Hand-over after the visit to the regional water utility. Its guards can't cover all the fenced sites at night. It wants an outdoor security patrol robot: a driverless wheeled machine that makes rounds on paving and mown grass and sends colour and thermal pictures to the control room.

It buys by open tender, about 100 robots a year, and its own fitters will maintain them with hand tools and a trolley jack. The tender ceiling is 40,000 euros each, so our works cost must stay under 24,000.

What the sites ask:
- Gates are 700 mm clear. The parking bay is 1,200 mm long and 1,400 mm high. Duct covers carry 150 kg.
- It must turn about on a path 2.5 m wide without tearing the grass.
- Ramps reach 20 degrees, kerbs 80 mm, standing water 120 mm.
- It keeps pace with a guard at 1.3 m/s.
- A shift is 10 hours at 230 W on average; recharging may take 7 hours.
- The charging posts exist: 48 V, 8 A, two sprung pads 50 mm apart, 308 mm above the ground, on an arm 150 mm long.
- The cameras look over car bonnets, so at least 900 mm up. They cover 80 degrees to each side, and from 10 degrees below level to 25 above, in every direction.
- It works in rain, from 0 to 40 °C.

Safety: an emergency stop with contacts to IEC 60947-5-1; it stops when it touches a person; it holds on the ramp without power, yet a guard can push it away with a flat battery. A 200 N sideways shove at its top must not tip it on level ground.

We are a sheet-metal and machine shop. Tooling over 5,000 euros for any one part can't be paid back on this order, and final assembly has two fitters.

The designer's answer:

## What the sites ask of the wheels

I work with 120 kg, 294 N a wheel, on 305 mm tyres.

- **Ramp:** 120 × 9.81 × sin 20° = 403 N, or 61 N m at the tyres' radius. If only the two downhill wheels grip, each gives 31 N m.
- **Kerb:** an 80 mm edge lies 134 mm ahead of the wheel's centre, so lifting 294 N takes 39 N m.
- **Shove:** 200 N at 1,225 mm, the head's highest point when tilted up, is 245 N m. At full lock the nearest tyre stands 227 mm off centre, and the weight resists with 267 N m, less what the body loses by leaning on its springs. The 18 kg battery therefore lies between the axles, from 160 to 406 mm up.

## Turning on a 2.5 m path

| Option | Turning circle | Result |
|---|---|---|
| Front axle steers, 30° at the inner wheel | 3.1 m | too wide |
| Skid steering | on the spot | scrubs the turf, as every tyre is dragged sideways |
| Both axles steer | about 2.1 m | chosen |

One servo per wheel would need four gearboxes, brakes and drivers. The price aim decides for one servo per axle, with a crank and two tie rods. Wheelbase is 556 mm, track 476.

The kingpin stands 80 mm inside the tyre's middle. A wheel braked with 60 N m pulls with 393 N and twists its kingpin with 31 N m. At full lock I estimate 55 N m at the crank, and 65 when one wheel meets a 100 mm step. The servo gives 1.9 × 50 × 0.9 = 85 N m at its peak, and its brake holds 1.5 × 50 = 75.

## Drive inside the wheel

A geared motor inboard would want the 107 mm between link pivot and kingpin, which the coil-over fills. It would also need a jointed shaft at every steered wheel. I put a direct-drive motor in each hub: 35 N m rated, 70 peak, 94 rpm, which is 1.5 m/s.

A 60 N m spring-applied brake sits inside the stator. The hub stands in water when fording, so it has a lip seal, an O-ring and a sealed cap.

The 42CrMo4 axle is 20 mm thick with a 10 mm bore for the cable. It is weakest at the cable's slot, where about 36 mm of 5 mm wall remains as an open section: 3 × 70,000 / (36 × 5²) = 230 MPa of shear at peak torque. Hardened and tempered, the steel yields in shear at about 0.58 × 750 = 435 MPa; fatigue at the slot has to be worked out.

## Keeping four tyres down

Two equal links at each corner give 30 mm of travel up and 15 down. The 31 N/mm spring acts at 63 of the link's 107 mm: 31 × 0.59² = 10.8 N/mm at the wheel. A bump stop bears from 12 mm.

At peak drive torque the ground pulls with 459 N. The lower link takes 459 × 322/132 = 1,120 N at its end, so its pivot sees 120 N m. A 6 mm gusset carries this from the outer cheek to the end of the axle box.

## A body without press tools

Moulded panels of this size need tools far beyond 5,000 euros. Flat facets need only a laser, a press brake and welding, so shell, tub and mast are folded aluminium. The steel chassis plate between them is also the roof of the wheel arches.

## Cameras over the bonnets

The camera windows are 1,093 mm up. A 50 × 50 × 2 mm post carries the head; the 200 N shove bends its foot with 132 N m when the head is tilted up, about 22 MPa. The mast cover carries no head load.

Pan and tilt use the same servo with a 4:1 belt: 1.9 N m rated, 4.5 peak. A 3 kg head at 0.1 m, brought to 60°/s in 0.2 s, asks 0.16 N m. A 0.47 kg steel weight 118 mm behind the tilt axis gives 0.54 N m against the cameras, so tilt needs no brake. The neck is a ball centred on the tilt axis, so its gap stays even.

A 10 mm spacer under the neck's bowl lifts the head over the mast's roof. At 25° up the head's rear edge dips 79 mm below the tilt axis, to 998 mm, and the roof's ridge stands at 995. Without the spacer they would meet at full pan soon after 20°.

## How the pieces are made

| Pieces | Material | Process and what it asks |
|---|---|---|
| Shell, tub, mast, decks | 5052-H32, 1.5 to 3 mm | laser, most of them folded and welded; flat facets, inner bend radius equal to thickness |
| Main plate, axle walls, battery well | S235, 2 and 3 mm | laser; plate and well folded; plate and walls welded in a jig, on plain edges |
| Links, knuckles, yoke | 6061-T6 | milled from plate; eyes reamed or bored in line |
| Drums, covers, stator carriers, neck spacer | 6061-T6 | turned; mating seats in one chucking |
| Axles, kingpins | 42CrMo4 | turned, then milled |
| Neck bowl | 5052-H32 | spun over a mandrel |
| Hood, head base | resin | printed; no mould to pay off |
| Head face | ASA | printed; bears the lamp's warmth |
| Neck boot | EPDM | pressed in a turned two-part mould |
| Lenses | acrylic | laser-cut flat |

## What we buy

Motors, brakes, servos, tyres, coil-overs, the 48 V 48 Ah lithium iron phosphate battery, computer, router, safety relay, 16-beam lidar, cameras and speaker are bought. The mast hides the lidar's view astern, so two sonars at each end cover what it misses ahead and astern.

## Leads that move

Each hub has one 8 mm cable, which leaves through the axle and loops up beside the links to a sealed socket in the main plate. Three 6 mm cables twist in the pan shaft's 20 mm bore. Pan turns only 90° each way, so no slip ring is needed. Power and CAN go to the drives; the head's pictures and the lidar's data go by Ethernet.

## Building and opening it

1. Weld and coat the chassis; fit drives and steering servos.
2. Hang links, kingpins and coil-overs.
3. Raise the tub from below and bolt on the bumpers.
4. Fit the hub motors, built and tyred on the bench.
5. Set on the electronics bridge with post and pan drive, then shell, mast back, head, mast front and decks.
6. Raise the battery in its well. Guides lead its plug into a floating socket.

The battery comes down after twelve screws, with the robot on 150 mm stands. Each deck and the mast's front comes off alone after six.

## Check against the brief

| Target | Verdict |
|---|---|
| 700 mm gate | 600 mm straight, about 635 at full lock; 666 with strips along both flanks, which leaves 17 mm a side, so steering through the gate is to be tested |
| Bay 1,200 × 1,400 mm | met: 1,047 long; 1,225 high with the head tilted up |
| 150 kg | 120 kg planned, but a sum of the pieces points to 134, and to 138.5 with the larger pack, before the flanks' strips are added; the first one must be weighed |
| Turn in 2.5 m | met: about 2.1 m; wear on grass to be tested |
| 20° ramp | 31 of 35 N m, but 34 at 134 kg and just over 35 at 138.5 kg, with the larger pack, so the motors' rated torque must rise too; their heat on the longest ramp and grip on wet grass to be tested |
| 80 mm kerb | 39 of 70 N m with even load; a rear wheel carries more as the nose rises, by estimate 67 N m at a 100 mm step, whose edge lies 143 mm ahead, so 67 × 134 / 143 = 63 at 80 mm, and 63 × 138.5 / 120 = 73 if it weighs 134 kg and gets the larger pack; that misses the 70, so motors with a higher peak must be bought, and torque and grip then tested |
| 120 mm water | belly met: 154 mm, 124 at full bump; hub seals to be tested |
| 1.3 m/s | met on slopes up to 10°: 1.5; missed on steeper ramps, where the robot is held to 0.5; the utility must say if its guards can slow down there |
| 10 h at 230 W | missed once the pack ages: 48 × 48 / 230 = 10.0 h when new, with nothing left for ageing; the pack must grow to 48 / 0.8 = 60 Ah, so that 80% of it lasts a shift. It can only grow upward, by 246 × 60 / 48 − 246 = 62 mm, which lifts its straps and socket and asks for stands as much taller; the socket's top then comes to 445 + 62 = 507 mm, only 10 under the bridge's ribs, so ribs and leads must be laid out anew. Its 4.5 kg more bring the ramp to about the motors' rated 35 N m. What the pack loses at 0 °C has still to be added |
| Recharge in 7 h | a shift's 48 Ah / 8 A = 6 h, with the larger pack too, if computer and sensors sleep meanwhile; the slower end of the charge to be tested |
| Charging post | place met: contacts 50 mm apart, 308 up, 92 mm inside the bumper's face, so the 150 mm arm has 58 to spare for a deeper strip. Voltage open: 15 cells need 15 × 3.65 = 55 V to fill, so the utility must say if its posts rise to that; if they stay at 48, the robot needs a step-up charger, which at about 51 V and 95% efficiency stretches the recharge to 6 × 51 / 48 / 0.95 = 6.7 h |
| Cameras 900 mm up | met: 1,058 at full down tilt |
| 80° to each side | met: 90° |
| 10° down to 25° up everywhere | met as drawn: 15 and 30 near straight ahead, and 10 and 25 at full pan, where the controller narrows the tilt and the head passes 3 mm over the roof's ridge. Welding tolerances can use that up, so the post's foot needs shims, which aren't in the model yet; without the neck's spacer it would be 8 and 20 |
| Colour and thermal pictures | met by day: one camera of each; for the night the face has a 3 W white lamp, as infrared light gives only grey pictures; how far it shows colour is to be tested |
| Rain, 0 to 40 °C | to be tested; filtered inlet at the tail, fan in the nose |
| Emergency stop | met if bought to IEC 60947-5-1, which the parts list must name: 22 mm button with two normally closed contacts on the mast's back, 795 mm up |
| Stop on touch | missed at the flanks and wheels, which have no switch; at both ends to be tested, as the strip gives only 8 mm on a rigid tube and sonars must first slow the robot to 0.1 m/s. Strips must also run along both flanks, above the tyres, so that hubs still come off, but out past them at full lock either way (2 × 325 + 2 × 8 = 666 mm). Their carriers, with ends swept in so that no bare end strikes first, and a way in for their leads have to be worked out. Stopping tests must set a greater depth for those at the ends, and a speed in turns from which 8 mm is enough at the flanks. The model that follows lacks the flanks' strips, the deeper ones at the ends, the shorter post and its shims, the larger pack and the stronger motors; all of them hold up its release |
| Hold without power | brakes met: 31 of 60 N m at each downhill wheel, 35 with the larger pack; tyre grip to be tested |
| Push with a flat battery | brakes released with a 24 V pack, to be supplied with the robot, at the release socket and the key held turned; the force to push it on grass is to be measured. On the ramp it then pulls downhill with 403 N or more, and only letting go of the key stops it, so a way to let it down slowly must be worked out |
| 200 N shove | missed with this post: 245 of 267 N m if the body stays upright, but its lean on the springs uses up most of that margin; the post must be shorter by 130 mm, for 200 × 1.095 = 219 N m with the cameras still 928 mm up. The mast's panels, pan drive, leads and stop button have to be laid out anew for it, and the shove then tested |
| Hand tools and jack | met for battery, decks and whole hubs, with stands under the robot; missed inside a hub motor, whose magnets need a guided press; the utility must say if it accepts exchange hubs, with the old ones repaired here |
| 24,000 euros | not costed; two steering servos, folded panels and printed head parts serve it, but quotes and shop hours must be added up before the tender |
| 5,000 euros a tool, two fitters | not costed; the spinning mandrel and boot mould are simple turned tools, and hubs and head are built on the bench; both tools need a price, and the fitters' hours for 100 robots a year a plan |

design.py (build123d, millimetres) builds the pieces and their assembly, and ends with product, the parts list, where each made piece names the folder of its shop programs. Its other words: bodies: what moves as one, the first standing still; joins: how the copies of a body hold; joints: a tree, each at 0 in the pose drawn; stops: copies that meet at the end of a range; loops: pins that close a linkage; couples: gears, screws, belts and cables; rolls: how it runs on the floor; springs: their two ends; cables: drawn only; order: each copy with the way it comes from, and how far; show: about six seconds of the product at work; along: threaded on before the wire is fixed; slings: cloth or cord fast to two bodies; bends: pressed aside as the other moves; yearly: how many are made in a year; spec: the ratings, loads, sizes and flows of such a product; drives: what moves each axis; tools: tool points with their payload. Part 1 of 5:

FILE: design.py
"""Four-wheel-steered outdoor patrol robot. The nose points to -y, the robot's left to +x."""
import functools
from contextlib import contextmanager
from math import asin, atan, cos, degrees, hypot, pi, radians, sin, sqrt, tan

from build123d import *


X, Y, Z = Vector(1, 0, 0), Vector(0, 1, 0), Vector(0, 0, 1)
ON_FLOOR = (Align.CENTER, Align.CENTER, Align.MIN)


# ---------------------------------------------------------------- Geometry of flat facets

def through(a, b, c):
    """The plane through three corners."""
    return Plane(origin=a, z_dir=(b - a).cross(c - a))


def on(plane, x=None, y=None, z=None):
    """The point of a plane that has the two coordinates given."""
    free = X if x is None else Y if y is None else Z
    p = Vector(x or 0, y or 0, z or 0)
    return p + free * ((plane.origin - p).dot(plane.z_dir) / free.dot(plane.z_dir))


def crease(first, second, x=None, z=None):
    """The point at this x or z on the line where two planes meet."""
    a, b = (on(first, x=x, y=y) if z is None else on(first, y=y, z=z) for y in (0, 100))
    return a + (b - a) * ((second.origin - a).dot(second.z_dir) / (b - a).dot(second.z_dir))


def toward(a, b, distance):
    return a + (b - a).normalized() * distance


def at_y(a, b, y):
    return a + (b - a) * ((y - a.Y) / (b.Y - a.Y))


def meet(a, b, plane):
    """Where the line through a and b passes a plane."""
    return a + (b - a) * ((plane.origin - a).dot(plane.z_dir) / (b - a).dot(plane.z_dir))


def inside(plane, depth):
    """A plane of the robot's skin, moved toward the axis of its mast."""
    return plane.offset(depth * (1 if plane.z_dir.dot(NECK - Z * 200 - plane.origin) > 0 else -1))


def flip(p):
    """The same point on the robot's right."""
    return Vector(-p.X, p.Y, p.Z)


def across(*corners):
    """A facet that spans the centre line, from its corners on the left."""
    return [*corners, *(flip(p) for p in corners[::-1])]


def paired(*facets):
    """Facets on the left, and their twins on the right."""
    return [*facets, *([flip(p) for p in facet] for facet in facets)]


def square_to(a, b, way):
    """The part of a direction that is square to the edge a-b."""
    edge = (b - a).normalized()
    return (way - edge * way.dot(edge)).normalized()


def tab(a, b, way, depth, inset=(0, 0), taper=(0, 0)):
    """A flange on the edge a-b; its root is inset from the ends, and its free edge by the taper more."""
    reach, a, b = square_to(a, b, way) * depth, toward(a, b, inset[0]), toward(b, a, inset[1])
    return [a, b, toward(b, a, taper[1]) + reach, toward(a, b, taper[0]) + reach]


def normal(facet):
    return sum((a.cross(b) for a, b in sides(facet)), Vector()).normalized()


def sides(facet):
    return list(zip(facet, facet[1:] + facet[:1]))


def frame(at, z, x=None):
    """A place whose z axis points along z."""
    z = Vector(z).normalized()
    x = Vector(x) if x is not None else X if abs(z.X) < 0.9 else Y
    return Plane(origin=at, x_dir=x - z * x.dot(z), z_dir=z).location


def seat(facet, along, down, out):
    """A screw's place on a facet: along its first edge and down from it, with z to the side of out."""
    a, b = facet[:2]
    n = normal(facet) * (1 if normal(facet).dot(out) > 0 else -1)
    return frame(toward(a, b, along) + square_to(a, b, facet[2] - b) * down, n, b - a)


def mirrored(place):
    plane = Plane(place)
    return frame(flip(plane.origin), flip(plane.z_dir), flip(plane.x_dir))


def both(places):
    return [*places, *map(mirrored, places)]


def polar(r, angle):
    return r * cos(radians(angle)), r * sin(radians(angle))


def circle_of(r, count, start=0):
    return [polar(r, start + 360 * k / count) for k in range(count)]


def corners(x, y):
    return [(-x, -y), (x, -y), (x, y), (-x, y)]


# ---------------------------------------------------------------- Fasteners

CLEAR = {3: 3.4, 4: 4.5, 5: 5.5, 6: 6.6, 8: 9}
PITCH = {3: 0.5, 4: 0.7, 5: 0.8, 6: 1.0, 8: 1.25}
TAP_DRILL = {3: 2.5, 4: 3.3, 5: 4.2, 6: 5.0, 8: 6.8}
CLINCH = {3: (4.2, 6.3, 1.5), 4: (5.4, 7.9, 2), 5: (6.4, 8.7, 2), 6: (8.7, 11, 4)}  # shank, body, height
SINK_M3, LEAD_IN = 6.8, 0.5
PRESS, SLIP = 0.008, 0.01  # on the radius: a bearing's pressed ring, and its sliding one

# ---------------------------------------------------------------- Axes

WHEELBASE, TRACK, TYRE_D, TYRE_W = 556, 476, 305, 70
AXLE_Y, AXLE_Z, WHEEL_X = WHEELBASE / 2, TYRE_D / 2, TRACK / 2
PIVOT_X, LINK_L, LOWER_Z, UPPER_Z = 51, 107, 190, 322  # inner pivots and lower link
KINGPIN_X = PIVOT_X + LINK_L
BUMP, DROOP, BUMP_TOUCH = 30, 15, 12  # wheel travel, and where the bump stop begins to bear
CRANK_SWING, CRANK_STOP = 25, 26  # at full lock, which turns the inner wheel 30 degrees, and at the hard stop
PAN_Y, TILT_Z = 25, 1077
# Full tilt is free within 10 degrees of ahead. Turned aside, the head comes over the ridge of the mast's roof,
# so the controller narrows the tilt, to 25 up and 10 down at full pan; the two ranges are listed apart
PAN, TILT_UP, TILT_DOWN = 90, 30, 15
NECK = Vector(0, PAN_Y, TILT_Z)

# ---------------------------------------------------------------- Grey shell: corners of its outer skin, left side

SHELL_T, DECK_T, TUB_T, MAST_T, SEAM = 2, 3, 1.5, 1.5, 0.1
GASKET_T, DECK_GAP, SHIM_D = 1.5, 1, 8  # shims stop the decks where their foam is squeezed by a third
DECK_TOP = DECK_GAP + DECK_T
RIDGE, SHOULDER, WAIST = Vector(165, 70, 728), Vector(266, 37, 699), Vector(298.5, -83, 449)
HAUNCH, CHEEK, NOSE = Vector(241, 426, 642), Vector(230, -467, 476), Vector(195, -497, 466)
TAIL_Y = 475
REAR_SIDE, FRONT_SIDE = through(SHOULDER, WAIST, HAUNCH), through(SHOULDER, WAIST, CHEEK)
HIP, BROW, JAW = on(REAR_SIDE, y=449, z=531), on(FRONT_SIDE, y=-273, z=657), on(FRONT_SIDE, y=-335, z=413)
REAR_SLOPE, FRONT_SLOPE = through(HAUNCH, SHOULDER, RIDGE), through(SHOULDER, BROW, RIDGE)
TAIL_TOP = on(REAR_SLOPE, x=194, y=TAIL_Y)
TAIL_LOW = on(through(HAUNCH, HIP, TAIL_TOP), y=TAIL_Y, z=533)
MAST_TOE = on(FRONT_SLOPE, x=106, y=-27)
BONNET = crease(FRONT_SLOPE, through(BROW, CHEEK, NOSE), x=73)
CHIN = on(through(CHEEK, NOSE, JAW), y=-457, z=401)
CORE = Vector(0, 0, 520)  # a point inside the body

# ---------------------------------------------------------------- Black tub: corners of its inner skin, left side

PLATE_Z, PLATE_T = 372, 3  # the chassis plate is the roof of the wheel arches
PLATE_TOP = PLATE_Z + PLATE_T
ARCH_REAR, ARCH_FRONT = Vector(272, 177, PLATE_Z), Vector(280, -176, PLATE_Z)
TUB_REAR, TUB_FRONT, SKIRT = through(HIP, WAIST, ARCH_REAR), through(WAIST, JAW, ARCH_FRONT), through(WAIST, ARCH_REAR, ARCH_FRONT)
TUB_DROP = 2  # the tub's rim, under the shell's lower crease
RIM_REAR = toward(HIP, on(TUB_REAR, y=413, z=PLATE_Z), 1)
RIM_AFT, RIM_FORE = crease(SKIRT, TUB_REAR, z=WAIST.Z + 1 - 2 * TUB_DROP), crease(SKIRT, TUB_FRONT, z=WAIST.Z - 2 * TUB_DROP)
RIM_FRONT = on(TUB_FRONT, y=-368, z=407)
HEEL, TOE = on(TUB_REAR, y=413, z=PLATE_Z), on(TUB_FRONT, y=-368, z=PLATE_Z)
HEM_REAR, HEM_FRONT = on(SKIRT, y=94, z=236), on(SKIRT, y=-100, z=236)
LAMP_TOP, LAMP_LOW = Vector(167, -478, 397), Vector(167, -478, 359)
TOE_TOP = on(through(RIM_FRONT, TOE, LAMP_TOP), y=LAMP_TOP.Y, z=LAMP_LOW.Z)
SKID_TOP, SKID_KNEE, SKID_FOOT = Vector(143, -463, 317), Vector(120, -385, 239), Vector(120, -360, 183)
STERN_TOP = toward(TAIL_LOW, Vector(TAIL_LOW.X, 439, PLATE_Z), 1)
STERN_KNEE = on(through(RIM_REAR, HEEL, STERN_TOP), y=439, z=PLATE_Z)
STERN_FOOT = Vector(112, 352, 238)

# ---------------------------------------------------------------- Mast: corners of its inner skin, left side

MAST_PEAK = Vector(92, 16, 993)
MAST_SIDE = through(RIDGE, MAST_TOE, MAST_PEAK)
MAST_BROW, MAST_NAPE = on(MAST_SIDE, y=-65, z=979), Vector(38, 113, 973)
FRONT_DECK, REAR_DECK = through(MAST_TOE, BONNET, flip(BONNET)), through(RIDGE, TAIL_TOP, flip(TAIL_TOP))
MAST_FRONT, MAST_BACK = through(MAST_TOE, MAST_BROW, flip(MAST_BROW)), through(RIDGE, MAST_PEAK, MAST_NAPE)
MAST_HEEL = on(MAST_BACK, y=211, z=on(REAR_DECK, x=0, y=211).Z)
MAST_EDGES, FOOT_GAP = [(MAST_TOE, MAST_BROW), (RIDGE, MAST_PEAK), (MAST_HEEL, MAST_NAPE)], 2
FOOT_FRONT, FOOT_SIDE, FOOT_BACK = (toward(*edge, FOOT_GAP) for edge in MAST_EDGES)
STOP_Z, STOP_HOLE = 795, 22.3  # a 22 mm panel button, IEC 60947-5-1
ROOF_HOLE, DECK_CLEAR = 66, 3  # the decks end this far from the collar, outside the mast's foot
MAST_COLLAR_H, MAST_LAP, LAP_MITRE, MAST_GASKET_W = 28, 16, 13.7, 12

# ---------------------------------------------------------------- Head: corners of its outer skin, from the neck's centre

HEAD_T, FACE_Y = 3.5, -134
CROWN, TEMPLE, JOWL = Vector(55, FACE_Y, 93), Vector(106, FACE_Y, 72), Vector(70, FACE_Y, -42)
EAR, BEAK, POLL = Vector(117, -66, -31), Vector(109, 150, 46), Vector(106, 128, 69)
THROAT, NAPE = Vector(64, -114, -57), Vector(94, 115, -34)
HEAD_SIDE = through(TEMPLE, EAR, BEAK)
CHEEKBONE = on(HEAD_SIDE, y=FACE_Y, z=2)
CROWN_REAR_Z = 80
EYE_X, EYE_Z, EYE_D, GLASS_D, SPOT_Z, SPOT_D = 41, 16, 50, 44, 57, 24
HALO_AT, HALO_D, HALO_BORE, HALO_T, HALO_LEDS = on(HEAD_SIDE, y=-66, z=26), 62, 52, 2, 12
BOWL_R, BOWL_T, BOWL_FLOOR, BOWL_RIM, NECK_HOLE = 79, 2, -69, -31, 148

# ---------------------------------------------------------------- Lidar, lamps, bumpers

LIDAR_Y, LIDAR_Z, LIDAR_D, LIDAR_H = -252, 710, 96, 70
CAGE_POST, CAGE_POST_D, CAGE_H, CAGE_TOP_T, CAGE_HALF, CAGE_NOSE_R = 41, 10, 90, 12, 48, 66
CAGE_EDGE, CAGE_BORE, LIDAR_BORE, LIDAR_PLUG, CAGE_STUD = 1, (8, 4.4), 12, 16, 6  # chamfer; counterbore and its depth; holes in the base
BAR_L, BAR_H, BAR_T, BAR_Z, BAR_EAR_T = 312, 18, 8, 378, 1.5
BAR_EARS, NOSE_SCREW = [(x, y) for x in (-150, 0, 150) for y in (-12, 12)], (80, 346)
ANTENNA_Y = 249
BUMPER_H, BUMPER_W, BUMPER_WALL, BUMPER_R, STRIP_T, BUMPER_WIRE = 25, 15, 2, 60, 8, 8
# y of the tube's middle, height, half the straight run, sweep of the ends in degrees, length of the ends
FRONT_BUMPER, REAR_BUMPER = (-511.5, 305, 176, 55, 80), (504.5, 399, 205, 22, 32)
ARM_X, ARM_W, ARM_T, ARM_BOLT = 92, 50, 4, 13
GUARD_X, GUARD_W, GUARD_FACE, GUARD_CHEEK, GUARD_SCREWS, BRACKET_T = 246, 72, 20, 16, [(-18, -10), (18, -10)], 6
GUARD_Z = AXLE_Z + TYRE_D / 2 + BUMP + 9  # its lip clears the tyre at full bump

# ---------------------------------------------------------------- Chassis

WELL_T, WELL_Y, BELLY_X, BELLY_Z, WELL_X, WELL_KNEE_Z = 2, 93, 170, 154, 213, 228
WELL_FLANGE, WELL_PLAY, WELL_SCREWS = 20, 0.2, [(50, 167), (94, 167), (200, 330)]
WING_X, WING_ANGLE = 110, 12  # the well's ends bend away from the tyres, which pass 14 off at full lock
WALL_X, WALL_T, WALL_END, WALL_Z = 38, 3, 335, 175
SHELF_Z, SHELF_T, SHELF_HALF = 290, 5, 36
CHEEK_Y, CHEEK_T, CHEEK_LUG = 22, 6, 13
GUSSET_Z, GUSSET_W, GUSSET_CLIP = LOWER_Z + 21, 24, 5  # it lies over the lower link at full bump
PIVOT_TUBE_D, PIVOT_SPIGOT, PIVOT_HALF = 20, 16, 23.9
TUBE, RAIL_WALL, CROSS_WALL, RAIL_X, RAIL_Y, CROSS_Y = 30, 2, 3, 185, (-330, 380), 115
BATTERY, MAT_T, STRAP_X, STRAP_T, RIVET_NUT = (320, 160, 246), 6, 100, 3, (7, 10, 1)  # rivet nut: body, flange, its thickness
STRAP_Z = PLATE_TOP + TUBE + RIVET_NUT[2]
BATTERY_Z = STRAP_Z - BATTERY[2]  # the straps press it 2 mm into its mat
GUIDE_T, GUIDE_DEPTH, GUIDE_PLAY, GUIDE_Z = 6, 7, 0.5, (175, 215, 360)  # its foot, the end of its lead-in, and its top
PACK_PLUG, PACK_PLUG_Y, PACK_BRACKET_Z, PACK_BRACKET_W = (50, 22, 26), 40, STRAP_Z + 9, 80
PACK_POLES, PACK_POLE_D, PACK_POLE_L = [(-18, 0), (0, 0), (18, 0)], 8, 18  # minus, the four signal poles in one insert, and plus
PACK_SOCKET, PACK_FLANGE_T, PACK_SCREWS = (58, 30, 30), 3, [(0, -26), (0, 26)]
BRIDGE_X, BRIDGE_Z, BRIDGE_Y, BRIDGE_T, BRIDGE_FOOT = 207, 560, (-215, 260), 3, 27
RIB_H, RIB_T, RIB_SPAN = 40, 4, 100
BRIDGE_SCREWS = [(s * (BRIDGE_X + 16), y) for s in (1, -1) for y in (-190, 140, 235)] + [(s * (BRIDGE_X + 16), -140) for s in (1, -1)]
WHEEL_SOCKET_X, WHEEL_SOCKET_Y, SOCKET_ENDS, PLUG_D, PLUG_L = 120, 342, (-12, 20), 16, 42
SONAR_GLANDS = [(162, -385), (-162, -385), (78, 414), (-78, 414)]
WHEEL_SOCKETS, GLANDS = corners(WHEEL_SOCKET_X, WHEEL_SOCKET_Y), [(85, -415), (-78, 385), *SONAR_GLANDS]
PLATE_DRAINS, PLATE_DRAIN_D = [*corners(250, 60), *corners(155, 428)], 8
SPEAKER_AT, FAN_AT, FAN_BORE, FAN_H, DOCK_WIRE = (0, -378), (-98, -402), 76, 25, (367, 348)
WALL_HOLE, SEAL_W, SEAL_T, COLLAR_T = 18, 7.4, 6, 3

# ---------------------------------------------------------------- Suspension and steering

PIN_D, LINK_T, LINK_HALF, LINK_GAP, LINK_WEBS, LINK_NOSE, BUSH_D = 10, 20, 39.9, 25, ((20, 30), (78, 89)), 4, 12
SHOCK_ARM, SHOCK_TOP, SHOCK_EYE = 63, (102, 359), 30
PIVOT_SCREW_L, DAMPER_SCREW_L, SPACER_SPIGOT, NIPPLE_Z = 80, 45, (13, 7.5), 240
KINGPIN_D, KINGPIN_HEAD, KINGPIN_FLATS, KINGPIN_BUSH = 20, 26, 16, (25, 20, 30, 2.5)  # bush: outside, length, flange, its thickness
SLEEVE_Z, SLEEVE_HALF, LEG_X, LEG_TOE, KNUCKLE_CHAMFER = (208, 272), 20, (27, 39), 18, 6
LEVER_R, LEVER_T, ARM_ANGLE, CRANK_ANGLE, BALL_DROP = 70, 8, 15, 24, 17
ARM_BALL, CRANK_BALL = polar(LEVER_R, 90 + ARM_ANGLE), polar(LEVER_R, 90 - CRANK_ANGLE)
ARM_SCREWS = [(28.5, -11), (28.5, 11)]
TIE_Z = SLEEVE_Z[1] - BALL_DROP
SERVO_SCREWS, SERVO_PILOT, SERVO_SHAFT, KEY, KEYWAY = circle_of(35, 4, 45), 50, 16, 5, 2.3  # 60 mm planetary flange
SERVO_END, SERVO_COLLAR, CRANK_HUB_D = -35, -5, 28  # the shaft's end and its shoulder, from the flange
SERVO_COLLAR_D, CRANK_TAIL, CRANK_TAIL_R = 20, 44, 6
SPRING_WIRE, SPRING_D, SPRING_FOOT, SPRING_HEAD = 5, 34, 26, 27


def shock_length(travel):
    x, z = polar(SHOCK_ARM, degrees(asin(travel / LINK_L)))
    return hypot(PIVOT_X + x - SHOCK_TOP[0], LOWER_Z + z - SHOCK_TOP[1])


SHOCK_L = shock_length(0)

# ---------------------------------------------------------------- Hub motor: z runs outward from the tyre's middle

SEAT_D, SEAT_HALF, RING_D, RING_BORE, RING_T, LUG_W, RIM_SCREWS = 204, 28, 218, 207, 2.5, 9, circle_of(97.5, 8, 7)
HUB_ANGLE = 65
DRUM_D, DRUM_FACE_D, DRUM_Z, HUB_D, HUB_Z, HUB_SCREWS, DRUM_LINES = 186, 160, 40, 64, 45, circle_of(27.5, 3, HUB_ANGLE), 8
TYRE_HOLES, TYRE_HOLE_D, TYRE_HOLE_R = 22, 19, 124
# Inside
ROTOR_D, MAGNET_D, MAGNETS, STATOR_D, STATOR_BORE, SLOTS, STACK_Z = 186, 172, 30, 170.5, 124, 27, (-18, 24)
AXLE_D, AXLE_BORE, AXLE_PITCH, AXLE_FLATS, COLLAR_D, AXLE_END, HUB_CABLE = 20, 10, 1.5, 17, 30, -80, 8
B6204, INNER_BEARING_Z, OUTER_BEARING_Z, COVER_JOINT_Z, COVER_FACE_Z, SHELL_FLOOR = (20, 47, 14), -35, 28, -24, -19, 25.5
SHOULDER_Z = KINGPIN_X + LEG_X[1] - WHEEL_X
CARRIER_DISC, CARRIER_RIM, CARRIER_HUB = (-6, -1), (-20, 22), 17
BRAKE_DISCS, BRAKE_DISC_T, BRAKE_LIFT, BRAKE_FLANGE = (25.8, 29.5), 2, 0.1, 2.5  # where its two discs begin; the air at each face
BRAKE_D, BRAKE_SCREWS, READER_SCREWS = 116, circle_of(42, 3, 30), [(-11, -30), (11, -30)]
SHELL_POCKET, COVER_POCKET, ENCODER_SEAT = (36, 82, 9.5), (40, 82, 10), (25.9, 34.1, 1)  # radii and depth
HUB_KEY, HUB_KEYWAYS = 6, (3.5, 2.8)  # DIN 6885 for a 20 mm shaft: width, then depth in shaft and hub
DOWEL, DOWEL_ANGLE, HUB_TAP = (4, 12), 30, 11
# On the radius. Aluminium outgrows the steel in it: the C4 bearings' seats grip to 85 C, and past 60 C a pin carries the rotor's torque
BEARING_SHRINK, ROTOR_SHRINK, STATOR_SHRINK, CARRIER_SHRINK = 0.018, 0.045, 0.045, 0.015

# ---------------------------------------------------------------- Pan and tilt

POST, POST_WALL, POST_Y, FOOT, FOOT_T, FOOT_SCREWS = 50, 2, 83, 100, 6, corners(39, 39)
PAN_PLATE_Z, PAN_PLATE_T, HOUSING_D, HOUSING_H, HOUSING_SCREWS = 901, 5, 74, 60, circle_of(32.3, 4, 45)
PIN_SIZE, PIN_DEPTH, STOP_PINS = (5, 26), 10, [polar(32.3, s * (PAN + 14) - 90) for s in (1, -1)]  # they save the harness, 5 degrees past the range
PAN_Z = PAN_PLATE_Z + PAN_PLATE_T
HOUSING_TAP, PAN_TAP, TILT_TAP, CAGE_TAP, KNUCKLE_TAP, RIM_TAP = 12, 12, 11, 10, 16, (9, 11)  # thread depths
B6006, B6801, PAN_BORE, PAN_FLANGE = (30, 55, 13), (12, 21, 5), 20, 56
BELT_CENTRES, BELT_W, BELT_Z, SMALL_D, LARGE_D = 60, 9, 14.5, 13.56, 56.54  # HTD 3M, 15 and 60 teeth; teeth start BELT_Z from the motor's face
GIMBAL_SCREWS, GIMBAL_SHAFT, GIMBAL_SLOT, BELT_SLIDE = circle_of(16, 4), 6, 3.6, (-2.5, 0.5)  # the screws lie beside and between the belt's runs
YOKE_X, YOKE_Y, YOKE_GAP, YOKE_FOOT, YOKE_TOP, YOKE_SCREWS = 24, 18, 16, 8, 16, corners(6.5, 13.5)
YOKE_Z = BOWL_FLOOR + BOWL_T
BOWL_DRAINS, DRAIN_D, HARNESS, HARNESS_D = [(0, -33), (0, 33)], 3, circle_of(5, 3, 90), 6
NECK_SPACER = (76, 10, 5)  # its diameter, its height, and its drains under the bowl's
TILT_MOTOR, MOTOR_PLATE_T, MOTOR_PLATE_SCREWS = polar(BELT_CENTRES, 55), 4, [(y, z - 41) for y, z in corners(12, 7)]
CRADLE_X, CRADLE_BACK, PULLEY_SCREWS = 40, -42, circle_of(17, 3, 30)[:2] + [(0, 17)]
CAMERA_SCREWS = [(s * EYE_X, y) for s in (1, -1) for y in (-112, -88)]
BOARD, BOARD_T, BOARD_AT, BOARD_HOLES, HALO_BOARD_D = (144, 112), 1.6, (0, 200), corners(66, 50) + [(0, -32), (0, 32)], 70

# Bought electronics: size, place, turn about z, fins
PLATE_UNITS = {"Wheel drive": ((97, 150, 35), [(-118, -215, 0), (118, 215, 180)], True), "Converter 24 V": ((74, 74, 32), [(105, -178, -90)], True),
               "Converter 12 V": ((74, 74, 32), [(105, -258, -90)], True), "Contactor": ((150, 60, 62), [(-115, 212, 90)], False),
               "Fuse box": ((80, 40, 32), [(0, 375, 90)], False), "Inertial unit": ((45, 45, 22), [(0, 175, 90)], False),
               "Charge diode": ((50, 40, 22), [(-140, 395, 90)], False)}
BRIDGE_UNITS = {"Computer": ((200, 150, 60), [(0, -130, 180)], True), "Router": ((110, 80, 30), [(-150, 50, 90)], False),
                "Ethernet switch": ((140, 80, 28), [(150, 50, -90)], False),
                "Safety relay": ((100, 80, 24), [(-150, 195, 90)], False), "Amplifier": ((90, 70, 30), [(150, 195, -90)], True)}
UNITS, UNIT_FOOT, UNIT_CORNER = PLATE_UNITS | BRIDGE_UNITS, 3, 16  # each is screwed from above, by feet in its recessed corners
SPEAKER_SCREWS, SPEAKER_FLANGE, FAN_SCREWS = corners(22, 38), 4, corners(71.5 / 2, 71.5 / 2)


def unit_holes(name):
    length, width, _ = UNITS[name][0]
    return corners((length - UNIT_CORNER) / 2, (width - UNIT_CORNER) / 2)[::1 if length >= 150 or width >= 150 else 2]


def unit_places(name):
    return [Pos(x, y, PLATE_TOP if name in PLATE_UNITS else BRIDGE_Z) * Rot(0, 0, turn) for x, y, turn in UNITS[name][1]]


def unit_screws(names):
    return [place * Pos(*c) for name in names for place in unit_places(name) for c in unit_holes(name)]


# ================================================================ Modelling aids

def outline(points, plane=Plane.XY):
    """A sketch from its corners; a third number rounds a corner."""
    with BuildSketch() as sketch:
        Polygon(*[p[:2] for p in points], align=None)
        for radius in sorted({p[2] for p in points if len(p) > 2}):
            rounded = [Vector(p[:2]) for p in points if len(p) > 2 and p[2] == radius]
            fillet([v for v in sketch.vertices() if any((Vector(v) - p).length < 1e-5 for p in rounded)], radius)
    face = sketch.sketch.face()
    return plane * (face if face.normal_at().Z > 0 else -face)


def turned(profile, mode=Mode.ADD):
    """Revolves a profile of (radius, z) corners about z."""
    revolve(outline(profile, Plane.XZ), Axis.Z, mode=mode)


def peg(places, d, start, end, mode=Mode.ADD):
    """A cylinder from start to end along the z axis of each place."""
    with Locations(*[(p if isinstance(p, Location) else Pos(*p)) * Pos(0, 0, min(start, end)) for p in places]):
        Cylinder(d / 2, abs(end - start), align=ON_FLOOR, mode=mode)


def bore(places, d, start=-6, end=6):
    peg(places, d, start, end, Mode.SUBTRACT)


def tap(places, m, depth):
    """Blind tapped holes, down the z axis of each place, drilled three pitches deeper."""
    bore(places, m, 1, -depth)
    bore(places, TAP_DRILL[m], 1, -depth - 3 * PITCH[m])


def lead_in(places, d):
    """Chamfers the mouths of holes; each place's z axis points out of its hole."""
    with Locations(*[place * Pos(0, 0, -LEAD_IN) for place in places]):
        Cone(d / 2, d / 2 + LEAD_IN, LEAD_IN, align=ON_FLOOR, mode=Mode.SUBTRACT)


def block(x0, x1, y0, y1, z0, z1, mode=Mode.ADD):
    with Locations(((x0 + x1) / 2, (y0 + y1) / 2, (z0 + z1) / 2)):
        Box(abs(x1 - x0), abs(y1 - y0), abs(z1 - z0), mode=mode)


def shared(a, b, facet):
    """The side of a facet that runs along the edge a-b."""
    edge = (b - a).normalized()
    for c, d in sides(facet):
        low, high = sorted(((c - a).dot(edge), (d - a).dot(edge)))
        if max((p - a).cross(edge).length for p in (c, d)) < 0.01 and min(high, (b - a).length) - max(low, 0) > 1:
            return c, d


def folded(facets, t, out, welded=()):
    """A sheet of thickness t, bent at an inner radius of t wherever two facets share an edge.
    The facets are one skin of it, and the first one's bare side faces out. Edges that meet a
    facet in welded stand back for a corner weld."""
    facets = [list(facets[0]) if normal(facets[0]).dot(out) > 0 else facets[0][::-1], *map(list, facets[1:])]
    for k in range(1, len(facets)):
        a, b, c, d = next((a, b, *s) for f in facets[:k] for a, b in sides(f) if (s := shared(a, b, facets[k])))
        if (b - a).dot(d - c) > 0:
            facets[k].reverse()
    solids, folds = [], {}
    for k, facet in enumerate(facets):
        n, lines, bends = normal(facet), [], []
        for a, b in sides(facet):
            outward, back = (b - a).normalized().cross(n), 0
            for j, other in enumerate([*facets, *welded]):
                if j != k and (side := shared(a, b, other)):
                    onward = normal(other).cross(side[1] - side[0]).normalized()
                    angle, convex = outward.get_angle(onward), onward.dot(n) < 0
                    if j < len(facets):
                        back = t * (1 + convex) * tan(radians(angle / 2))
                        bends.append((len(lines), j, angle, convex))
                    else:
                        back = back or t * convex * tan(radians(angle / 2)) + SEAM / 2
            lines.append((a - outward * back, (b - a).normalized(), outward))
        rim = [p + e * ((q - p).dot(o) / e.dot(o)) for (p, e, _), (q, _, o) in zip(lines[-1:] + lines, lines)]
        for i, j, angle, convex in bends:
            folds.setdefault(frozenset((k, j)), []).append((*sides(rim)[i], n, angle, convex))
        solids.append(Solid.extrude(Face(Wire.make_polygon(rim)), -n * t))
    for (a, b, n, angle, convex), (c, d, *_) in folds.values():
        edge = (b - a).normalized()
        start, end = max(0, (d - a).dot(edge)), min((b - a).length, (c - a).dot(edge))
        a, b = a + edge * start, a + edge * end
        axis = Axis(a - n * 2 * t, edge) if convex else Axis(a + n * t, -edge)
        solids.append(Solid.revolve(Face(Wire.make_polygon([a, b, b - n * t, a - n * t])), angle, axis))
    return solids[0].fuse(*solids[1:], tol=1e-5).clean() if len(solids) > 1 else solids[0]


def hull(facets, wall=0):
    """The convex body inside planes through three corners each, left and right, less a wall."""
    body = Solid.make_box(600, 600, 600, Plane((-300, -300, -300)))
    for a, b, c in [*facets, *([flip(p) for p in f] for f in facets if abs(normal(f).X) > 1e-6)]:
        n = normal([a, b, c]) * (1 if normal([a, b, c]).dot(a) > 0 else -1)
        body = body.split(Plane(origin=a - n * wall, z_dir=n), Keep.BOTTOM)
    return body


def cord(points, d):
    """A round seal along straight runs."""
    path = Wire.make_polygon(points, close=False)
    with BuildPart() as p:
        with BuildSketch(Plane(path @ 0, z_dir=path % 0)):
            Circle(d / 2)
        sweep(path=path, transition=Transition.RIGHT)
    return p.part


def other_hand(make):
    with BuildPart() as p:
        add(make().mirror(Plane.YZ))
    return p.part


# ================================================================ Shell

FLANK = [[SHOULDER, BROW, CHEEK, JAW, WAIST], [HAUNCH, SHOULDER, WAIST, HIP], [TAIL_TOP, HAUNCH, HIP, TAIL_LOW], [CHEEK, NOSE, CHIN, JAW]]
SHOULDERS = [[RIDGE, MAST_TOE, BONNET, BROW, SHOULDER], [TAIL_TOP, RIDGE, SHOULDER, HAUNCH], [BROW, BONNET, NOSE, CHEEK]]
SNOUT, TAIL = [across(BONNET, NOSE), across(NOSE, CHIN)], [across(TAIL_TOP, TAIL_LOW)]
SHELL = [*FLANK, *SHOULDERS, *SNOUT, *TAIL, *([flip(p) for p in f] for f in FLANK + SHOULDERS)]
# Flanges inside the tub's rim and under the decks
HEMS = [tab(HIP, WAIST, ARCH_REAR - WAIST, 24, (14, 8), (0, 70)), tab(WAIST, JAW, ARCH_FRONT - WAIST, 24, (6, 12), (48, 0))]
SILL_W, END_SILL_W = 24, 12
SILLS = [tab(MAST_TOE, BONNET, -X, SILL_W, (22, 14)), tab(RIDGE, TAIL_TOP, -X, SILL_W, (60, 15))]
END_SILLS = [tab(a, flip(a), b - a, END_SILL_W, (3, 3)) for a, b in ((BONNET, MAST_TOE), (TAIL_TOP, RIDGE))]
TAIL_HEM = tab(TAIL_LOW, flip(TAIL_LOW), STERN_KNEE - STERN_TOP, 24, (12, 12))
# A collar stands on the shell all round the inside of the mast's foot, which laps over it like flashing
COLLAR_TOE, COLLAR_SIDE, COLLAR_HEEL = (toward(*edge, MAST_COLLAR_H) for edge in MAST_EDGES)
COLLAR_FORE = [across(COLLAR_TOE, MAST_TOE), *paired([RIDGE, MAST_TOE, COLLAR_TOE, COLLAR_SIDE])]
COLLAR_AFT = [across(COLLAR_HEEL, MAST_HEEL), *paired([RIDGE, MAST_HEEL, COLLAR_HEEL, COLLAR_SIDE])]
HEM_SCREWS = [seat(HEMS[0], 131, 13, X), seat(HEMS[0], 372, 13, X), seat(HEMS[1], 119, 13, X)]
TAIL_SCREWS = both([seat(TAIL_HEM, 100, 13, Y)])
FRONT_DECK_SCREWS = [seat(SILLS[0], along, 15, Z) for along in (20, 135, 250)]
REAR_DECK_SCREWS = [seat(SILLS[1], along, 15, Z) for along in (20, 168, 316)]
MAST_FRONT_SCREWS = both([seat(COLLAR_FORE[1], 57, 12, X), frame(on(MAST_FRONT, x=59, z=MAST_TOE.Z + 18), normal(COLLAR_FORE[0]) * -1)])
MAST_BACK_SCREWS = both([seat([MAST_HEEL, flip(MAST_HEEL), COLLAR_HEEL], 25, 16, Y)])
# Amber lamps: place, then the lens's corners
AMBER_FRONT = seat(FLANK[3], 23, 8.5, X), [(-27.5, -6.5), (21, -6.5), (21, 6.5), (-21, 6.5)]
AMBER_REAR = seat(FLANK[2], 33, 12, X), [(-29, -10), (30, -10), (29, 10), (-29, 10)]
AMBER_WINDOW, AMBER_T = (34, 7), 2
# Cooling air comes in at the tail, runs forward over computer and converters, and leaves by the fan in the nose
VENT_Z, BAFFLE_X, BAFFLE_DEPTH, BAFFLE_Z, BAFFLE_T, BAFFLE_FLANGE, FILTER_T = 585, 140, 35, (556, 564, 622), 1.5, 10, 10


@functools.cache
def make_left_flank():
    with BuildPart() as p:
        add(folded(FLANK + HEMS, SHELL_T, X, [f for f in SHELL if f not in FLANK]))
        bore(HEM_SCREWS, CLINCH[5][0])
        for place, _ in (AMBER_FRONT, AMBER_REAR):
            with BuildSketch(Plane(place)):
                SlotOverall(*AMBER_WINDOW)
            extrude(amount=-SHELL_T, mode=Mode.SUBTRACT)
    return p.part


def make_right_flank():
    return other_hand(make_left_flank)


@functools.cache
def make_left_shoulder():
    with BuildPart() as p:
        add(folded([*SHOULDERS, *SILLS], SHELL_T, Z, [f for f in SHELL + COLLAR_FORE if f not in SHOULDERS]))
        bore(FRONT_DECK_SCREWS + REAR_DECK_SCREWS, CLINCH[3][0])
    return p.part


def make_right_shoulder():
    return other_hand(make_left_shoulder)


def make_shell_nose():
    with BuildPart() as p:
        add(folded([*SNOUT, END_SILLS[0]], SHELL_T, -Y, [f for f in SHELL if f not in SNOUT]))
    return p.part


def make_shell_tail():
    with BuildPart() as p:
        add(folded([*TAIL, END_SILLS[1], TAIL_HEM], SHELL_T, Y, [f for f in SHELL if f not in TAIL]))
        with BuildSketch(Plane.XZ.offset(-TAIL_Y)):  # air inlets, and the baffle's weep holes
            with Locations((0, VENT_Z)), GridLocations(90, 12, 3, 4):
                SlotOverall(76, 4)
            with Locations((0, BAFFLE_Z[0] + 2)), GridLocations(90, 0, 3, 1):
                Circle(2)
        extrude(amount=SHELL_T, mode=Mode.SUBTRACT)
        bore(TAIL_SCREWS, CLINCH[5][0])
    return p.part


def make_front_collar():
    with BuildPart() as p:
        add(folded(COLLAR_FORE, SHELL_T, -Y, [*COLLAR_AFT, *SHELL]))
        bore(MAST_FRONT_SCREWS, CLINCH[4][0])
    return p.part


def make_rear_collar():
    with BuildPart() as p:
        add(folded(COLLAR_AFT, SHELL_T, Y, COLLAR_FORE))
        bore(MAST_BACK_SCREWS, CLINCH[4][0])
    return p.part


def off_collar(gap):
    """Two points of the line that runs this far outside the rear collar's left foot: beside the ridge, and at the heel."""
    side, aft = square_to(RIDGE, MAST_HEEL, TAIL_TOP - RIDGE), square_to(MAST_HEEL, flip(MAST_HEEL), TAIL_TOP - RIDGE)
    return RIDGE + side * gap, MAST_HEEL + (side + aft) * (gap / (1 + side.dot(aft)))


def make_front_sill():
    """Joins the collar to the side sills, so that the front deck's gasket bears all round"""
    with BuildPart() as p:
        add(folded([across(MAST_TOE, SILLS[0][0], SILLS[0][3])], SHELL_T, Z, [*COLLAR_FORE, *paired(SILLS[0])]))
    return p.part


def make_rear_sill():
    """The same for the rear deck, round three sides of the collar"""
    with BuildPart() as p:
        add(folded([across(MAST_HEEL, RIDGE, SILLS[1][0], SILLS[1][3], off_collar(21)[1])], SHELL_T, Z, [*COLLAR_AFT, *paired(SILLS[1])]))
    return p.part


def make_vent_baffle():
    """A box behind the air inlets: rain runs out again over its floor, and the air rises through the filter in its mouth"""
    (sill, heel, top), skin = BAFFLE_Z, TAIL_Y - SHELL_T
    low, high = (Vector(BAFFLE_X, skin - BAFFLE_DEPTH, z) for z in (heel, top))
    side = [low + Z * 0.3, high, *(Vector(BAFFLE_X, skin - BAFFLE_T, z) for z in (top, sill + 0.65))]
    flange = tab(side[2], side[3], -X, BAFFLE_FLANGE, (0, 3))
    with BuildPart() as p:
        add(folded([across(low, high), across(low - X * 0.3, Vector(BAFFLE_X - 0.3, skin, sill)), side, flange,
                    *([flip(c) for c in f] for f in (side, flange))], BAFFLE_T, Y))
    return p.part


def make_front_lens():
    with BuildPart() as p:
        extrude(outline([(*c, 1) for c in AMBER_FRONT[1]]), AMBER_T)
    return p.part


def make_rear_lens():
    with BuildPart() as p:
        extrude(outline([(*c, 1) for c in AMBER_REAR[1]]), AMBER_T)
    return p.part


# ================================================================ Decks and mast

def up(plane):
    return plane.z_dir * (1 if plane.z_dir.Z > 0 else -1)


LIDAR_SEAT = frame(on(FRONT_DECK, x=0, y=LIDAR_Y) + Z * (DECK_TOP / up(FRONT_DECK).Z), up(FRONT_DECK))
LIDAR_SCREWS, LIDAR_WIRE = [LIDAR_SEAT * Pos(x, y) for x, y in ((-24, -30), (24, -30), (-30, 8), (30, 8))], (0, 24)
ANTENNA_SEAT = frame(on(REAR_DECK, x=0, y=ANTENNA_Y), up(REAR_DECK)) * Pos(0, 0, DECK_TOP)


def sink(places):
    """Countersunk holes through a deck, from places on the sills."""
    bore(places, CLEAR[3])
    with Locations(*[place * Pos(0, 0, DECK_TOP - (SINK_M3 - CLEAR[3]) / 2) for place in places]):
        Cone(CLEAR[3] / 2, SINK_M3 / 2, (SINK_M3 - CLEAR[3]) / 2, align=ON_FLOOR, mode=Mode.SUBTRACT)


DECK_ROOT, HORN = toward(MAST_TOE, BONNET, DECK_CLEAR + 0.5), toward(RIDGE, TAIL_TOP, 10)


def make_front_deck():
    """It lifts off alone after its six screws."""
    with BuildPart() as p:
        add(folded([[c + up(FRONT_DECK) * DECK_GAP for c in across(DECK_ROOT, BONNET)]], DECK_T, -Z))
        sink(both(FRONT_DECK_SCREWS))
        bore(LIDAR_SCREWS, CLEAR[4])
        bore([LIDAR_SEAT * Pos(*LIDAR_WIRE)], LIDAR_PLUG + 4)
    return p.part


def make_rear_deck():
    """Notched round the mast's foot; it too lifts off alone."""
    side, heel = off_collar(DECK_CLEAR)
    with BuildPart() as p:
        add(folded([[c + up(REAR_DECK) * DECK_GAP for c in across(heel, at_y(side, heel, HORN.Y), HORN, TAIL_TOP)]], DECK_T, -Z))
        sink(both(REAR_DECK_SCREWS))
        bore([ANTENNA_SEAT], 12.5)
    return p.part


def deck_gasket(deck, outer, inner, screws):
    """A closed ring of foam between a deck and its sills, from the corners of its left half"""
    plane = Plane(frame(on(deck, x=0, y=0) + up(deck) * DECK_GAP, up(deck)))
    with BuildPart() as p:
        for rim, mode in ((outer, Mode.ADD), (inner, Mode.SUBTRACT)):
            extrude(outline([tuple(plane.to_local_coords(c))[:2] for c in across(*rim)], plane), -GASKET_T, mode=mode)
        bore(both(screws), SHIM_D)
    return p.part


def make_front_gasket():
    outer = [toward(DECK_ROOT, BONNET, 1) - X * 2, toward(BONNET, MAST_TOE, 2) - X * 2]
    return deck_gasket(FRONT_DECK, outer, [SILLS[0][3], toward(BONNET, MAST_TOE, END_SILL_W) - X * SILL_W], FRONT_DECK_SCREWS)


def make_rear_gasket():
    (side, heel), horn = off_collar(DECK_CLEAR + 1), toward(HORN, TAIL_TOP, 4)
    outer = [heel, at_y(side, heel, horn.Y), horn - X * 2, toward(TAIL_TOP, RIDGE, 2) - X * 2]
    return deck_gasket(REAR_DECK, outer, [off_collar(20)[1], SILLS[1][3], toward(TAIL_TOP, RIDGE, END_SILL_W) - X * SILL_W], REAR_DECK_SCREWS)


# The mast's front is a hatch: after six screws it lifts 4 and comes off forward, with head and decks in place, and bares the pan drive.
# Back and roof are welded as one, and their flanges lie behind the hatch's edges, a gasket's width inside its skin
LAP_SIDE, LAP_FRONT = (inside(plane, DECK_GAP + MAST_T) for plane in (MAST_SIDE, MAST_FRONT))
LAP_FOOT, LAP_TOP, ROOF_PEAK = (meet(a, b, LAP_SIDE) for a, b in ((FOOT_SIDE, FOOT_BACK), (MAST_PEAK, MAST_NAPE), (MAST_PEAK, flip(MAST_PEAK))))
ROOF_BROW = meet(ROOF_PEAK, meet(MAST_BROW, flip(MAST_BROW), LAP_SIDE), LAP_FRONT)
MAST_FORE = [across(MAST_BROW, FOOT_FRONT), *paired([MAST_BROW, MAST_PEAK, FOOT_SIDE, FOOT_FRONT])]
MAST_AFT = [across(MAST_NAPE, FOOT_BACK), *paired([MAST_NAPE, LAP_TOP, LAP_FOOT, FOOT_BACK])]
MAST_LAPS = paired(tab(LAP_FOOT, LAP_TOP, MAST_TOE - RIDGE, MAST_LAP, (MAST_COLLAR_H + 0.5, -0.9), (5, LAP_MITRE)))
ROOF_FORE, ROOF_AFT = across(MAST_PEAK, MAST_BROW), across(MAST_PEAK, MAST_NAPE)
ROOF_LUG = tab(ROOF_BROW, flip(ROOF_BROW), MAST_TOE - MAST_BROW, MAST_LAP + 2, (0.3, 0.3), (-4, -4))
ROOF_LAPS = paired(tab(ROOF_BROW, ROOF_PEAK, RIDGE - MAST_PEAK, MAST_LAP, (0.3, -2.6), (1.7, LAP_MITRE)))
ROOF_SCREWS = [s * Pos(0, 0, DECK_GAP + MAST_T) for s in both([seat(ROOF_LUG, 19, 10, -Y)])]
STOP_SEAT = frame(on(through(*MAST_AFT[0][:3]), x=0, z=STOP_Z), Plane(MAST_BACK_SCREWS[0]).z_dir) * Pos(0, 0, MAST_T)


def make_mast_front():
    with BuildPart() as p:
        add(folded(MAST_FORE, MAST_T, Y, [ROOF_FORE]))
        bore(MAST_FRONT_SCREWS, 5)
        bore(ROOF_SCREWS, 4)
    return p.part


def make_mast_back():
    with BuildPart() as p:
        add(folded(MAST_AFT + MAST_LAPS, MAST_T, -Y, [ROOF_AFT]))
        bore([STOP_SEAT], STOP_HOLE)
        bore(MAST_BACK_SCREWS, 5)
    return p.part


def roof(facets, other, nuts=()):
    plane = through(*facets[0][:3])
    with BuildPart() as p:
        add(folded(facets, MAST_T, -Z, [*MAST_AFT, other]))
        bore([frame(on(plane, x=0, y=PAN_Y - 1), up(plane))], ROOF_HOLE)
        for place in nuts:
            bore([place], CLINCH[3][0])
    return p.part


def make_front_roof():
    """The corners between its flanges are welded up."""
    return roof([across(ROOF_PEAK, ROOF_BROW), ROOF_LUG, *ROOF_LAPS], ROOF_AFT, ROOF_SCREWS)


def make_rear_roof():
    return roof([ROOF_AFT], ROOF_FORE)


def make_collar_seal():
    """A cord on the collar's top edge; the mast's skin and the feet of its flanges squeeze it"""
    front, side, back, stern = (inside(plane, 1.1) for plane in (MAST_FRONT, MAST_SIDE, MAST_BACK, through(*MAST_AFT[0][:3])))
    toe, ridge, heel = (crease(*pair, z=c.Z + 1.1) for pair, c in (((side, front), COLLAR_TOE), ((side, back), COLLAR_SIDE), ((back, stern), COLLAR_HEEL)))
    return cord(across(Vector(0.05, heel.Y, heel.Z), heel, ridge, toe), 3)


def make_mast_gasket():
    """One strip, glued inside the hatch from the collar up one side, over the brow and down the other; drawn free, for the flanges squeeze it by a third"""
    top, hem = through(*ROOF_FORE[:3]), [toward(*edge, MAST_COLLAR_H + 2.5) for edge in MAST_EDGES[:2]]
    back, low = inside(MAST_BACK, MAST_GASKET_W + 3), top.offset(-(MAST_GASKET_W + 4) * up(top).dot(top.z_dir))
    brow, peak = (meet(*edge, low) for edge in MAST_EDGES[:2])
    with BuildPart() as p:
        add(folded([across(MAST_BROW, brow), *paired([MAST_BROW, MAST_PEAK, hem[1], meet(*hem, back), meet(brow, peak, back), brow])], GASKET_T, -Y))
        bore(ROOF_SCREWS, SHIM_D)
    return p.part


# ================================================================ Tub

TUB_SIDE = [[RIM_AFT, RIM_FORE, ARCH_FRONT, HEM_FRONT, HEM_REAR, ARCH_REAR], [RIM_REAR, RIM_AFT, ARCH_REAR, HEEL],
            [RIM_FORE, RIM_FRONT, TOE, ARCH_FRONT],
            [RIM_FRONT, LAMP_TOP, TOE_TOP, TOE], [RIM_REAR, HEEL, STERN_KNEE, STERN_TOP]]
TUB_NOSE = [across(SKID_TOP, SKID_KNEE), across(TOE_TOP, SKID_TOP), across(LAMP_TOP, TOE_TOP), across(SKID_KNEE, SKID_FOOT)]
TUB_TAIL = [across(STERN_TOP, STERN_KNEE), across(STERN_KNEE, STERN_FOOT)]
GUSSET_ROOT = toward(TOE, TOE_TOP, 14)
NOSE_GUSSET = [[GUSSET_ROOT, TOE_TOP, SKID_TOP], [GUSSET_ROOT, SKID_TOP, toward(SKID_TOP, SKID_KNEE, 60)]]
TAIL_GUSSET = [[HEEL, STERN_KNEE, toward(STERN_KNEE, STERN_FOOT, 135)]]
TUB = [*TUB_SIDE, *NOSE_GUSSET, *TAIL_GUSSET, *TUB_NOSE, *TUB_TAIL, *([flip(p) for p in f] for f in TUB_SIDE + NOSE_GUSSET + TAIL_GUSSET)]
ARCH_LIPS = [tab(a, b, -X, 23, (start, (b - a).length - start - 36)) for a, b, starts in ((ARCH_REAR, HEEL, (12, 186)), (ARCH_FRONT, TOE, (12, 147)))
             for start in starts]
TUB_SCREWS = [seat(lip, 18, 15, -Z) for lip in ARCH_LIPS]
SKID, STERN, STERN_LOW = through(*TUB_NOSE[0][:3]), through(*TUB_TAIL[0][:3]), through(*TUB_TAIL[1][:3])

def on_panel(plane, x, z):
    """A place on the tub's inner skin, with z outward."""
    at = on(plane, x=x, z=z)
    return frame(at, plane.z_dir * (1 if plane.z_dir.dot(at - CORE) > 0 else -1))


FRONT_BOLT_Z, REAR_BOLT_Z, DOCK_Z = 290, 426, 308
FRONT_BOLTS = [on_panel(SKID, s * ARM_X + b, FRONT_BOLT_Z) for s in (1, -1) for b in (-ARM_BOLT, ARM_BOLT)]
REAR_BOLTS = [on_panel(STERN, s * ARM_X + b, REAR_BOLT_Z) for s in (1, -1) for b in (-ARM_BOLT, ARM_BOLT)]
BAR_SCREWS, BAR_WIRE = [frame((x, LAMP_TOP.Y, BAR_Z + z), -Y) for x, z in BAR_EARS], frame((90, LAMP_TOP.Y, BAR_Z + 4), -Y)
BIB = through(*TUB_NOSE[1][:3])
NOSE_SCREWS = both([on_panel(BIB, *NOSE_SCREW)])
FRONT_GROMMET, REAR_GROMMET = on_panel(SKID, 0, 296), on_panel(STERN, 0, 399)
PANEL_SEATS = {name: on_panel(STERN, x, 478) for name, x in (("Isolator", 150), ("Release button", 80), ("Dock camera", 0), ("Release socket", -80),
                                                             ("Charge socket", -150))}
# Two sonars low under each end see what lies below the lidar's beams and behind the mast
FRONT_SONARS, REAR_SONARS, SONAR_L = both([on_panel(through(*TUB_NOSE[3][:3]), 82, 216)]), both([on_panel(STERN_LOW, 88, 276)]), 15
DOCK_SEAT, DOCK_SCREW_X, CONTACT_X = on_panel(STERN_LOW, 0, DOCK_Z), 52, 25


@functools.cache
def make_left_tub_side():
    with BuildPart() as p:
        add(folded(TUB_SIDE + ARCH_LIPS, TUB_T, -X, [f for f in TUB if f not in TUB_SIDE]))
        bore(HEM_SCREWS + TUB_SCREWS, 6, -3, 3)
    return p.part


def make_right_tub_side():
    return other_hand(make_left_tub_side)


def make_tub_nose():
    with BuildPart() as p:
        add(folded(TUB_NOSE, TUB_T, Y, [f for f in TUB if f not in TUB_NOSE]))
        bore(FRONT_BOLTS, 7)
        bore(BAR_SCREWS, CLINCH[3][0])
        bore(NOSE_SCREWS, 5)
        bore([BAR_WIRE, FRONT_GROMMET], 8)
        bore(FRONT_SONARS, STOP_HOLE)
    return p.part


def make_tub_tail():
    with BuildPart() as p:
        add(folded(TUB_TAIL, TUB_T, -Y, [f for f in TUB if f not in TUB_TAIL]))
        bore(REAR_BOLTS, 7)
        bore([REAR_GROMMET], 8)
        bore(TAIL_SCREWS, 6)
        bore([*PANEL_SEATS.values(), *REAR_SONARS], STOP_HOLE)
        bore([DOCK_SEAT * Pos(s * DOCK_SCREW_X, 0) for s in (1, -1)], CLEAR[4])
        bore([DOCK_SEAT * Pos(s * CONTACT_X, 0) for s in (1, -1)], 26)
    return p.part


@functools.cache
def make_left_nose_gusset():
    with BuildPart() as p:
        add(folded(NOSE_GUSSET, TUB_T, Z, [f for f in TUB if f not in NOSE_GUSSET]))
    return p.part


def make_right_nose_gusset():
    return other_hand(make_left_nose_gusset)


@functools.cache
def make_left_tail_gusset():
    with BuildPart() as p:
        add(folded(TAIL_GUSSET, TUB_T, -Y, [f for f in TUB if f not in TAIL_GUSSET]))
    return p.part


def make_right_tail_gusset():
    return other_hand(make_left_tail_gusset)


def make_lap_seal():
    """A bead in the corner between the tub's rim and the shell, from one jaw round the tail to the other"""
    rim = [at_y(RIM_FORE, RIM_FRONT, JAW.Y) + X, RIM_FORE + X, RIM_AFT + X, RIM_REAR + Vector(1, 0.4), STERN_TOP + Vector(0.4, 1)]
    return cord([c + Z * 0.8 for c in across(*rim)], 2.6)


def make_tub_ledge():
    """Closes the gap between the tub's nose and the shell's chin; three legs stand on the main plate."""
    plane = through(RIM_FRONT, LAMP_TOP, flip(LAMP_TOP))
    inner = [on(plane, x=LAMP_TOP.X - 16, y=LAMP_TOP.Y + 24), on(plane, x=RIM_FRONT.X - 28, y=RIM_FRONT.Y)]
    heel = [on(plane, x=x, y=JAW.Y + 4) for x in (JAW.X - 16, JAW.X - 1.5)]
    side = toward(*inner, 45), toward(*inner, 95)
    edges = [side, [flip(c) for c in side], [Vector(x, inner[0].Y, inner[0].Z) for x in (60, -60)]]
    legs = [[a, b, Vector(b.X, b.Y, PLATE_TOP), Vector(a.X, a.Y, PLATE_TOP)] for a, b in edges]
    with BuildPart() as p:
        add(folded([across(*inner, *heel, RIM_FRONT, LAMP_TOP), *legs], TUB_T, -Z, TUB))
    return p.part


# ================================================================ Head

HEAD_FACETS = [[CROWN, flip(CROWN), Vector(0, POLL.Y, CROWN_REAR_Z)], [CROWN, TEMPLE, POLL], [TEMPLE, EAR, BEAK], [EAR, BEAK, NAPE],
               [EAR, CHEEKBONE, THROAT],
               [CROWN, TEMPLE, JOWL], [JOWL, flip(JOWL), THROAT], [THROAT, flip(THROAT), NAPE], [NAPE, flip(NAPE), BEAK], [BEAK, flip(BEAK), POLL]]
HALO_SEAT = frame(HALO_AT, HEAD_SIDE.z_dir * (1 if HEAD_SIDE.z_dir.X > 0 else -1), Y)
HOOD_FACETS, FACE_FACETS = ([HEAD_FACETS[k] for k in ks] for ks in ((0, 1, 2, 9), (0, 1, 2, 4, 6)))
HEAD_GAP, FACE_BACK = 0.3, FACE_Y + HEAD_T
# Inside the head
HOOD_POSTS, HOOD_POST_Z, CRADLE_POSTS, FACE_LUGS = [(-88, 35), (88, 35), (-68, 102), (68, 102)], -22, [(-76, -90), (76, -90), (-76, -54),
        (76, -54)], [(-76, -121), (76, -121)]
CRADLE_Z, CRADLE_T, HALO_POSTS, HALO_DEPTH, SENSOR_Y, SENSOR_Z = -9, 3, [(0, -15), (0, 15)], 9, 96, -24
LIP_GAP, LIP_T, LIP_H, SPONGE_T, FACE_SEAL_W = 1.4, 2, 6, 2, 6
BOOT_SEAT, BOOT_T, BOOT_FOLD_Z, BOOT_SKIRT_Z = (80, 86), 1, -16, -37
WEIGHT, WEIGHT_AT, WEIGHT_SCREW_X = (100, 30, 20), (0, 118, 20), 35
WEIGHT_POSTS = [(s * WEIGHT_SCREW_X, WEIGHT_AT[1]) for s in (1, -1)]


@functools.cache
def head_skin(wall=0):
    return hull(HEAD_FACETS, wall)


def above_seam(gap):
    """All that lies above the hood's lower edge and behind the face."""
    seam = [(FACE_BACK + HEAD_GAP / 2, at_y(CHEEKBONE, EAR, FACE_BACK).Z + gap), (EAR.Y, EAR.Z + gap), (160, at_y(EAR, BEAK, 160).Z + gap)]
    return Solid.extrude(outline([*seam, (160, 110), (seam[0][0], 110)], Plane.YZ.offset(-130)), X * 260)


def seam_band(outer, inner, low, high):
    """A band round sides and back, between two depths under the hood's skin and two heights over its lower edge."""
    with BuildPart() as p:
        add(hull(HOOD_FACETS, outer))
        add(hull(HOOD_FACETS, inner), mode=Mode.SUBTRACT)
        add(above_seam(low), mode=Mode.INTERSECT)
        add(above_seam(high), mode=Mode.SUBTRACT)
        block(-130, 130, FACE_Y, FACE_BACK + FACE_SEAL_W, -70, 120, Mode.SUBTRACT)
    return p.part


def make_hood():
    with BuildPart() as p:
        add(head_skin())
        add(hull(HOOD_FACETS, HEAD_T), mode=Mode.SUBTRACT)
        add(above_seam(HEAD_GAP / 2), mode=Mode.INTERSECT)
        with BuildPart(mode=Mode.PRIVATE) as posts:
            peg(HOOD_POSTS, 11, HOOD_POST_Z, CROWN.Z)
            add(head_skin(HEAD_T / 2), mode=Mode.INTERSECT)
        add(posts.part)
        bore(HOOD_POSTS, 5, HOOD_POST_Z, HOOD_POST_Z + 12)
        for place in both([HALO_SEAT]):
            peg([place * Pos(*c) for c in HALO_POSTS], 8, -HALO_DEPTH, -HEAD_T + 0.5)
            bore([place * Pos(*c) for c in HALO_POSTS], 4, -HALO_DEPTH, -HALO_DEPTH + 6.5)
            with BuildSketch(Plane(place)):
                Circle(HALO_D / 2 + 0.2)
                Circle(HALO_BORE / 2 - 0.2, mode=Mode.SUBTRACT)
            extrude(amount=-HALO_T + 0.5, mode=Mode.SUBTRACT)
            bore([place * Pos(*c) for c in circle_of((HALO_D + HALO_BORE) / 4, HALO_LEDS)], 3.6, -HEAD_T - 0.5, 0)
    return p.part
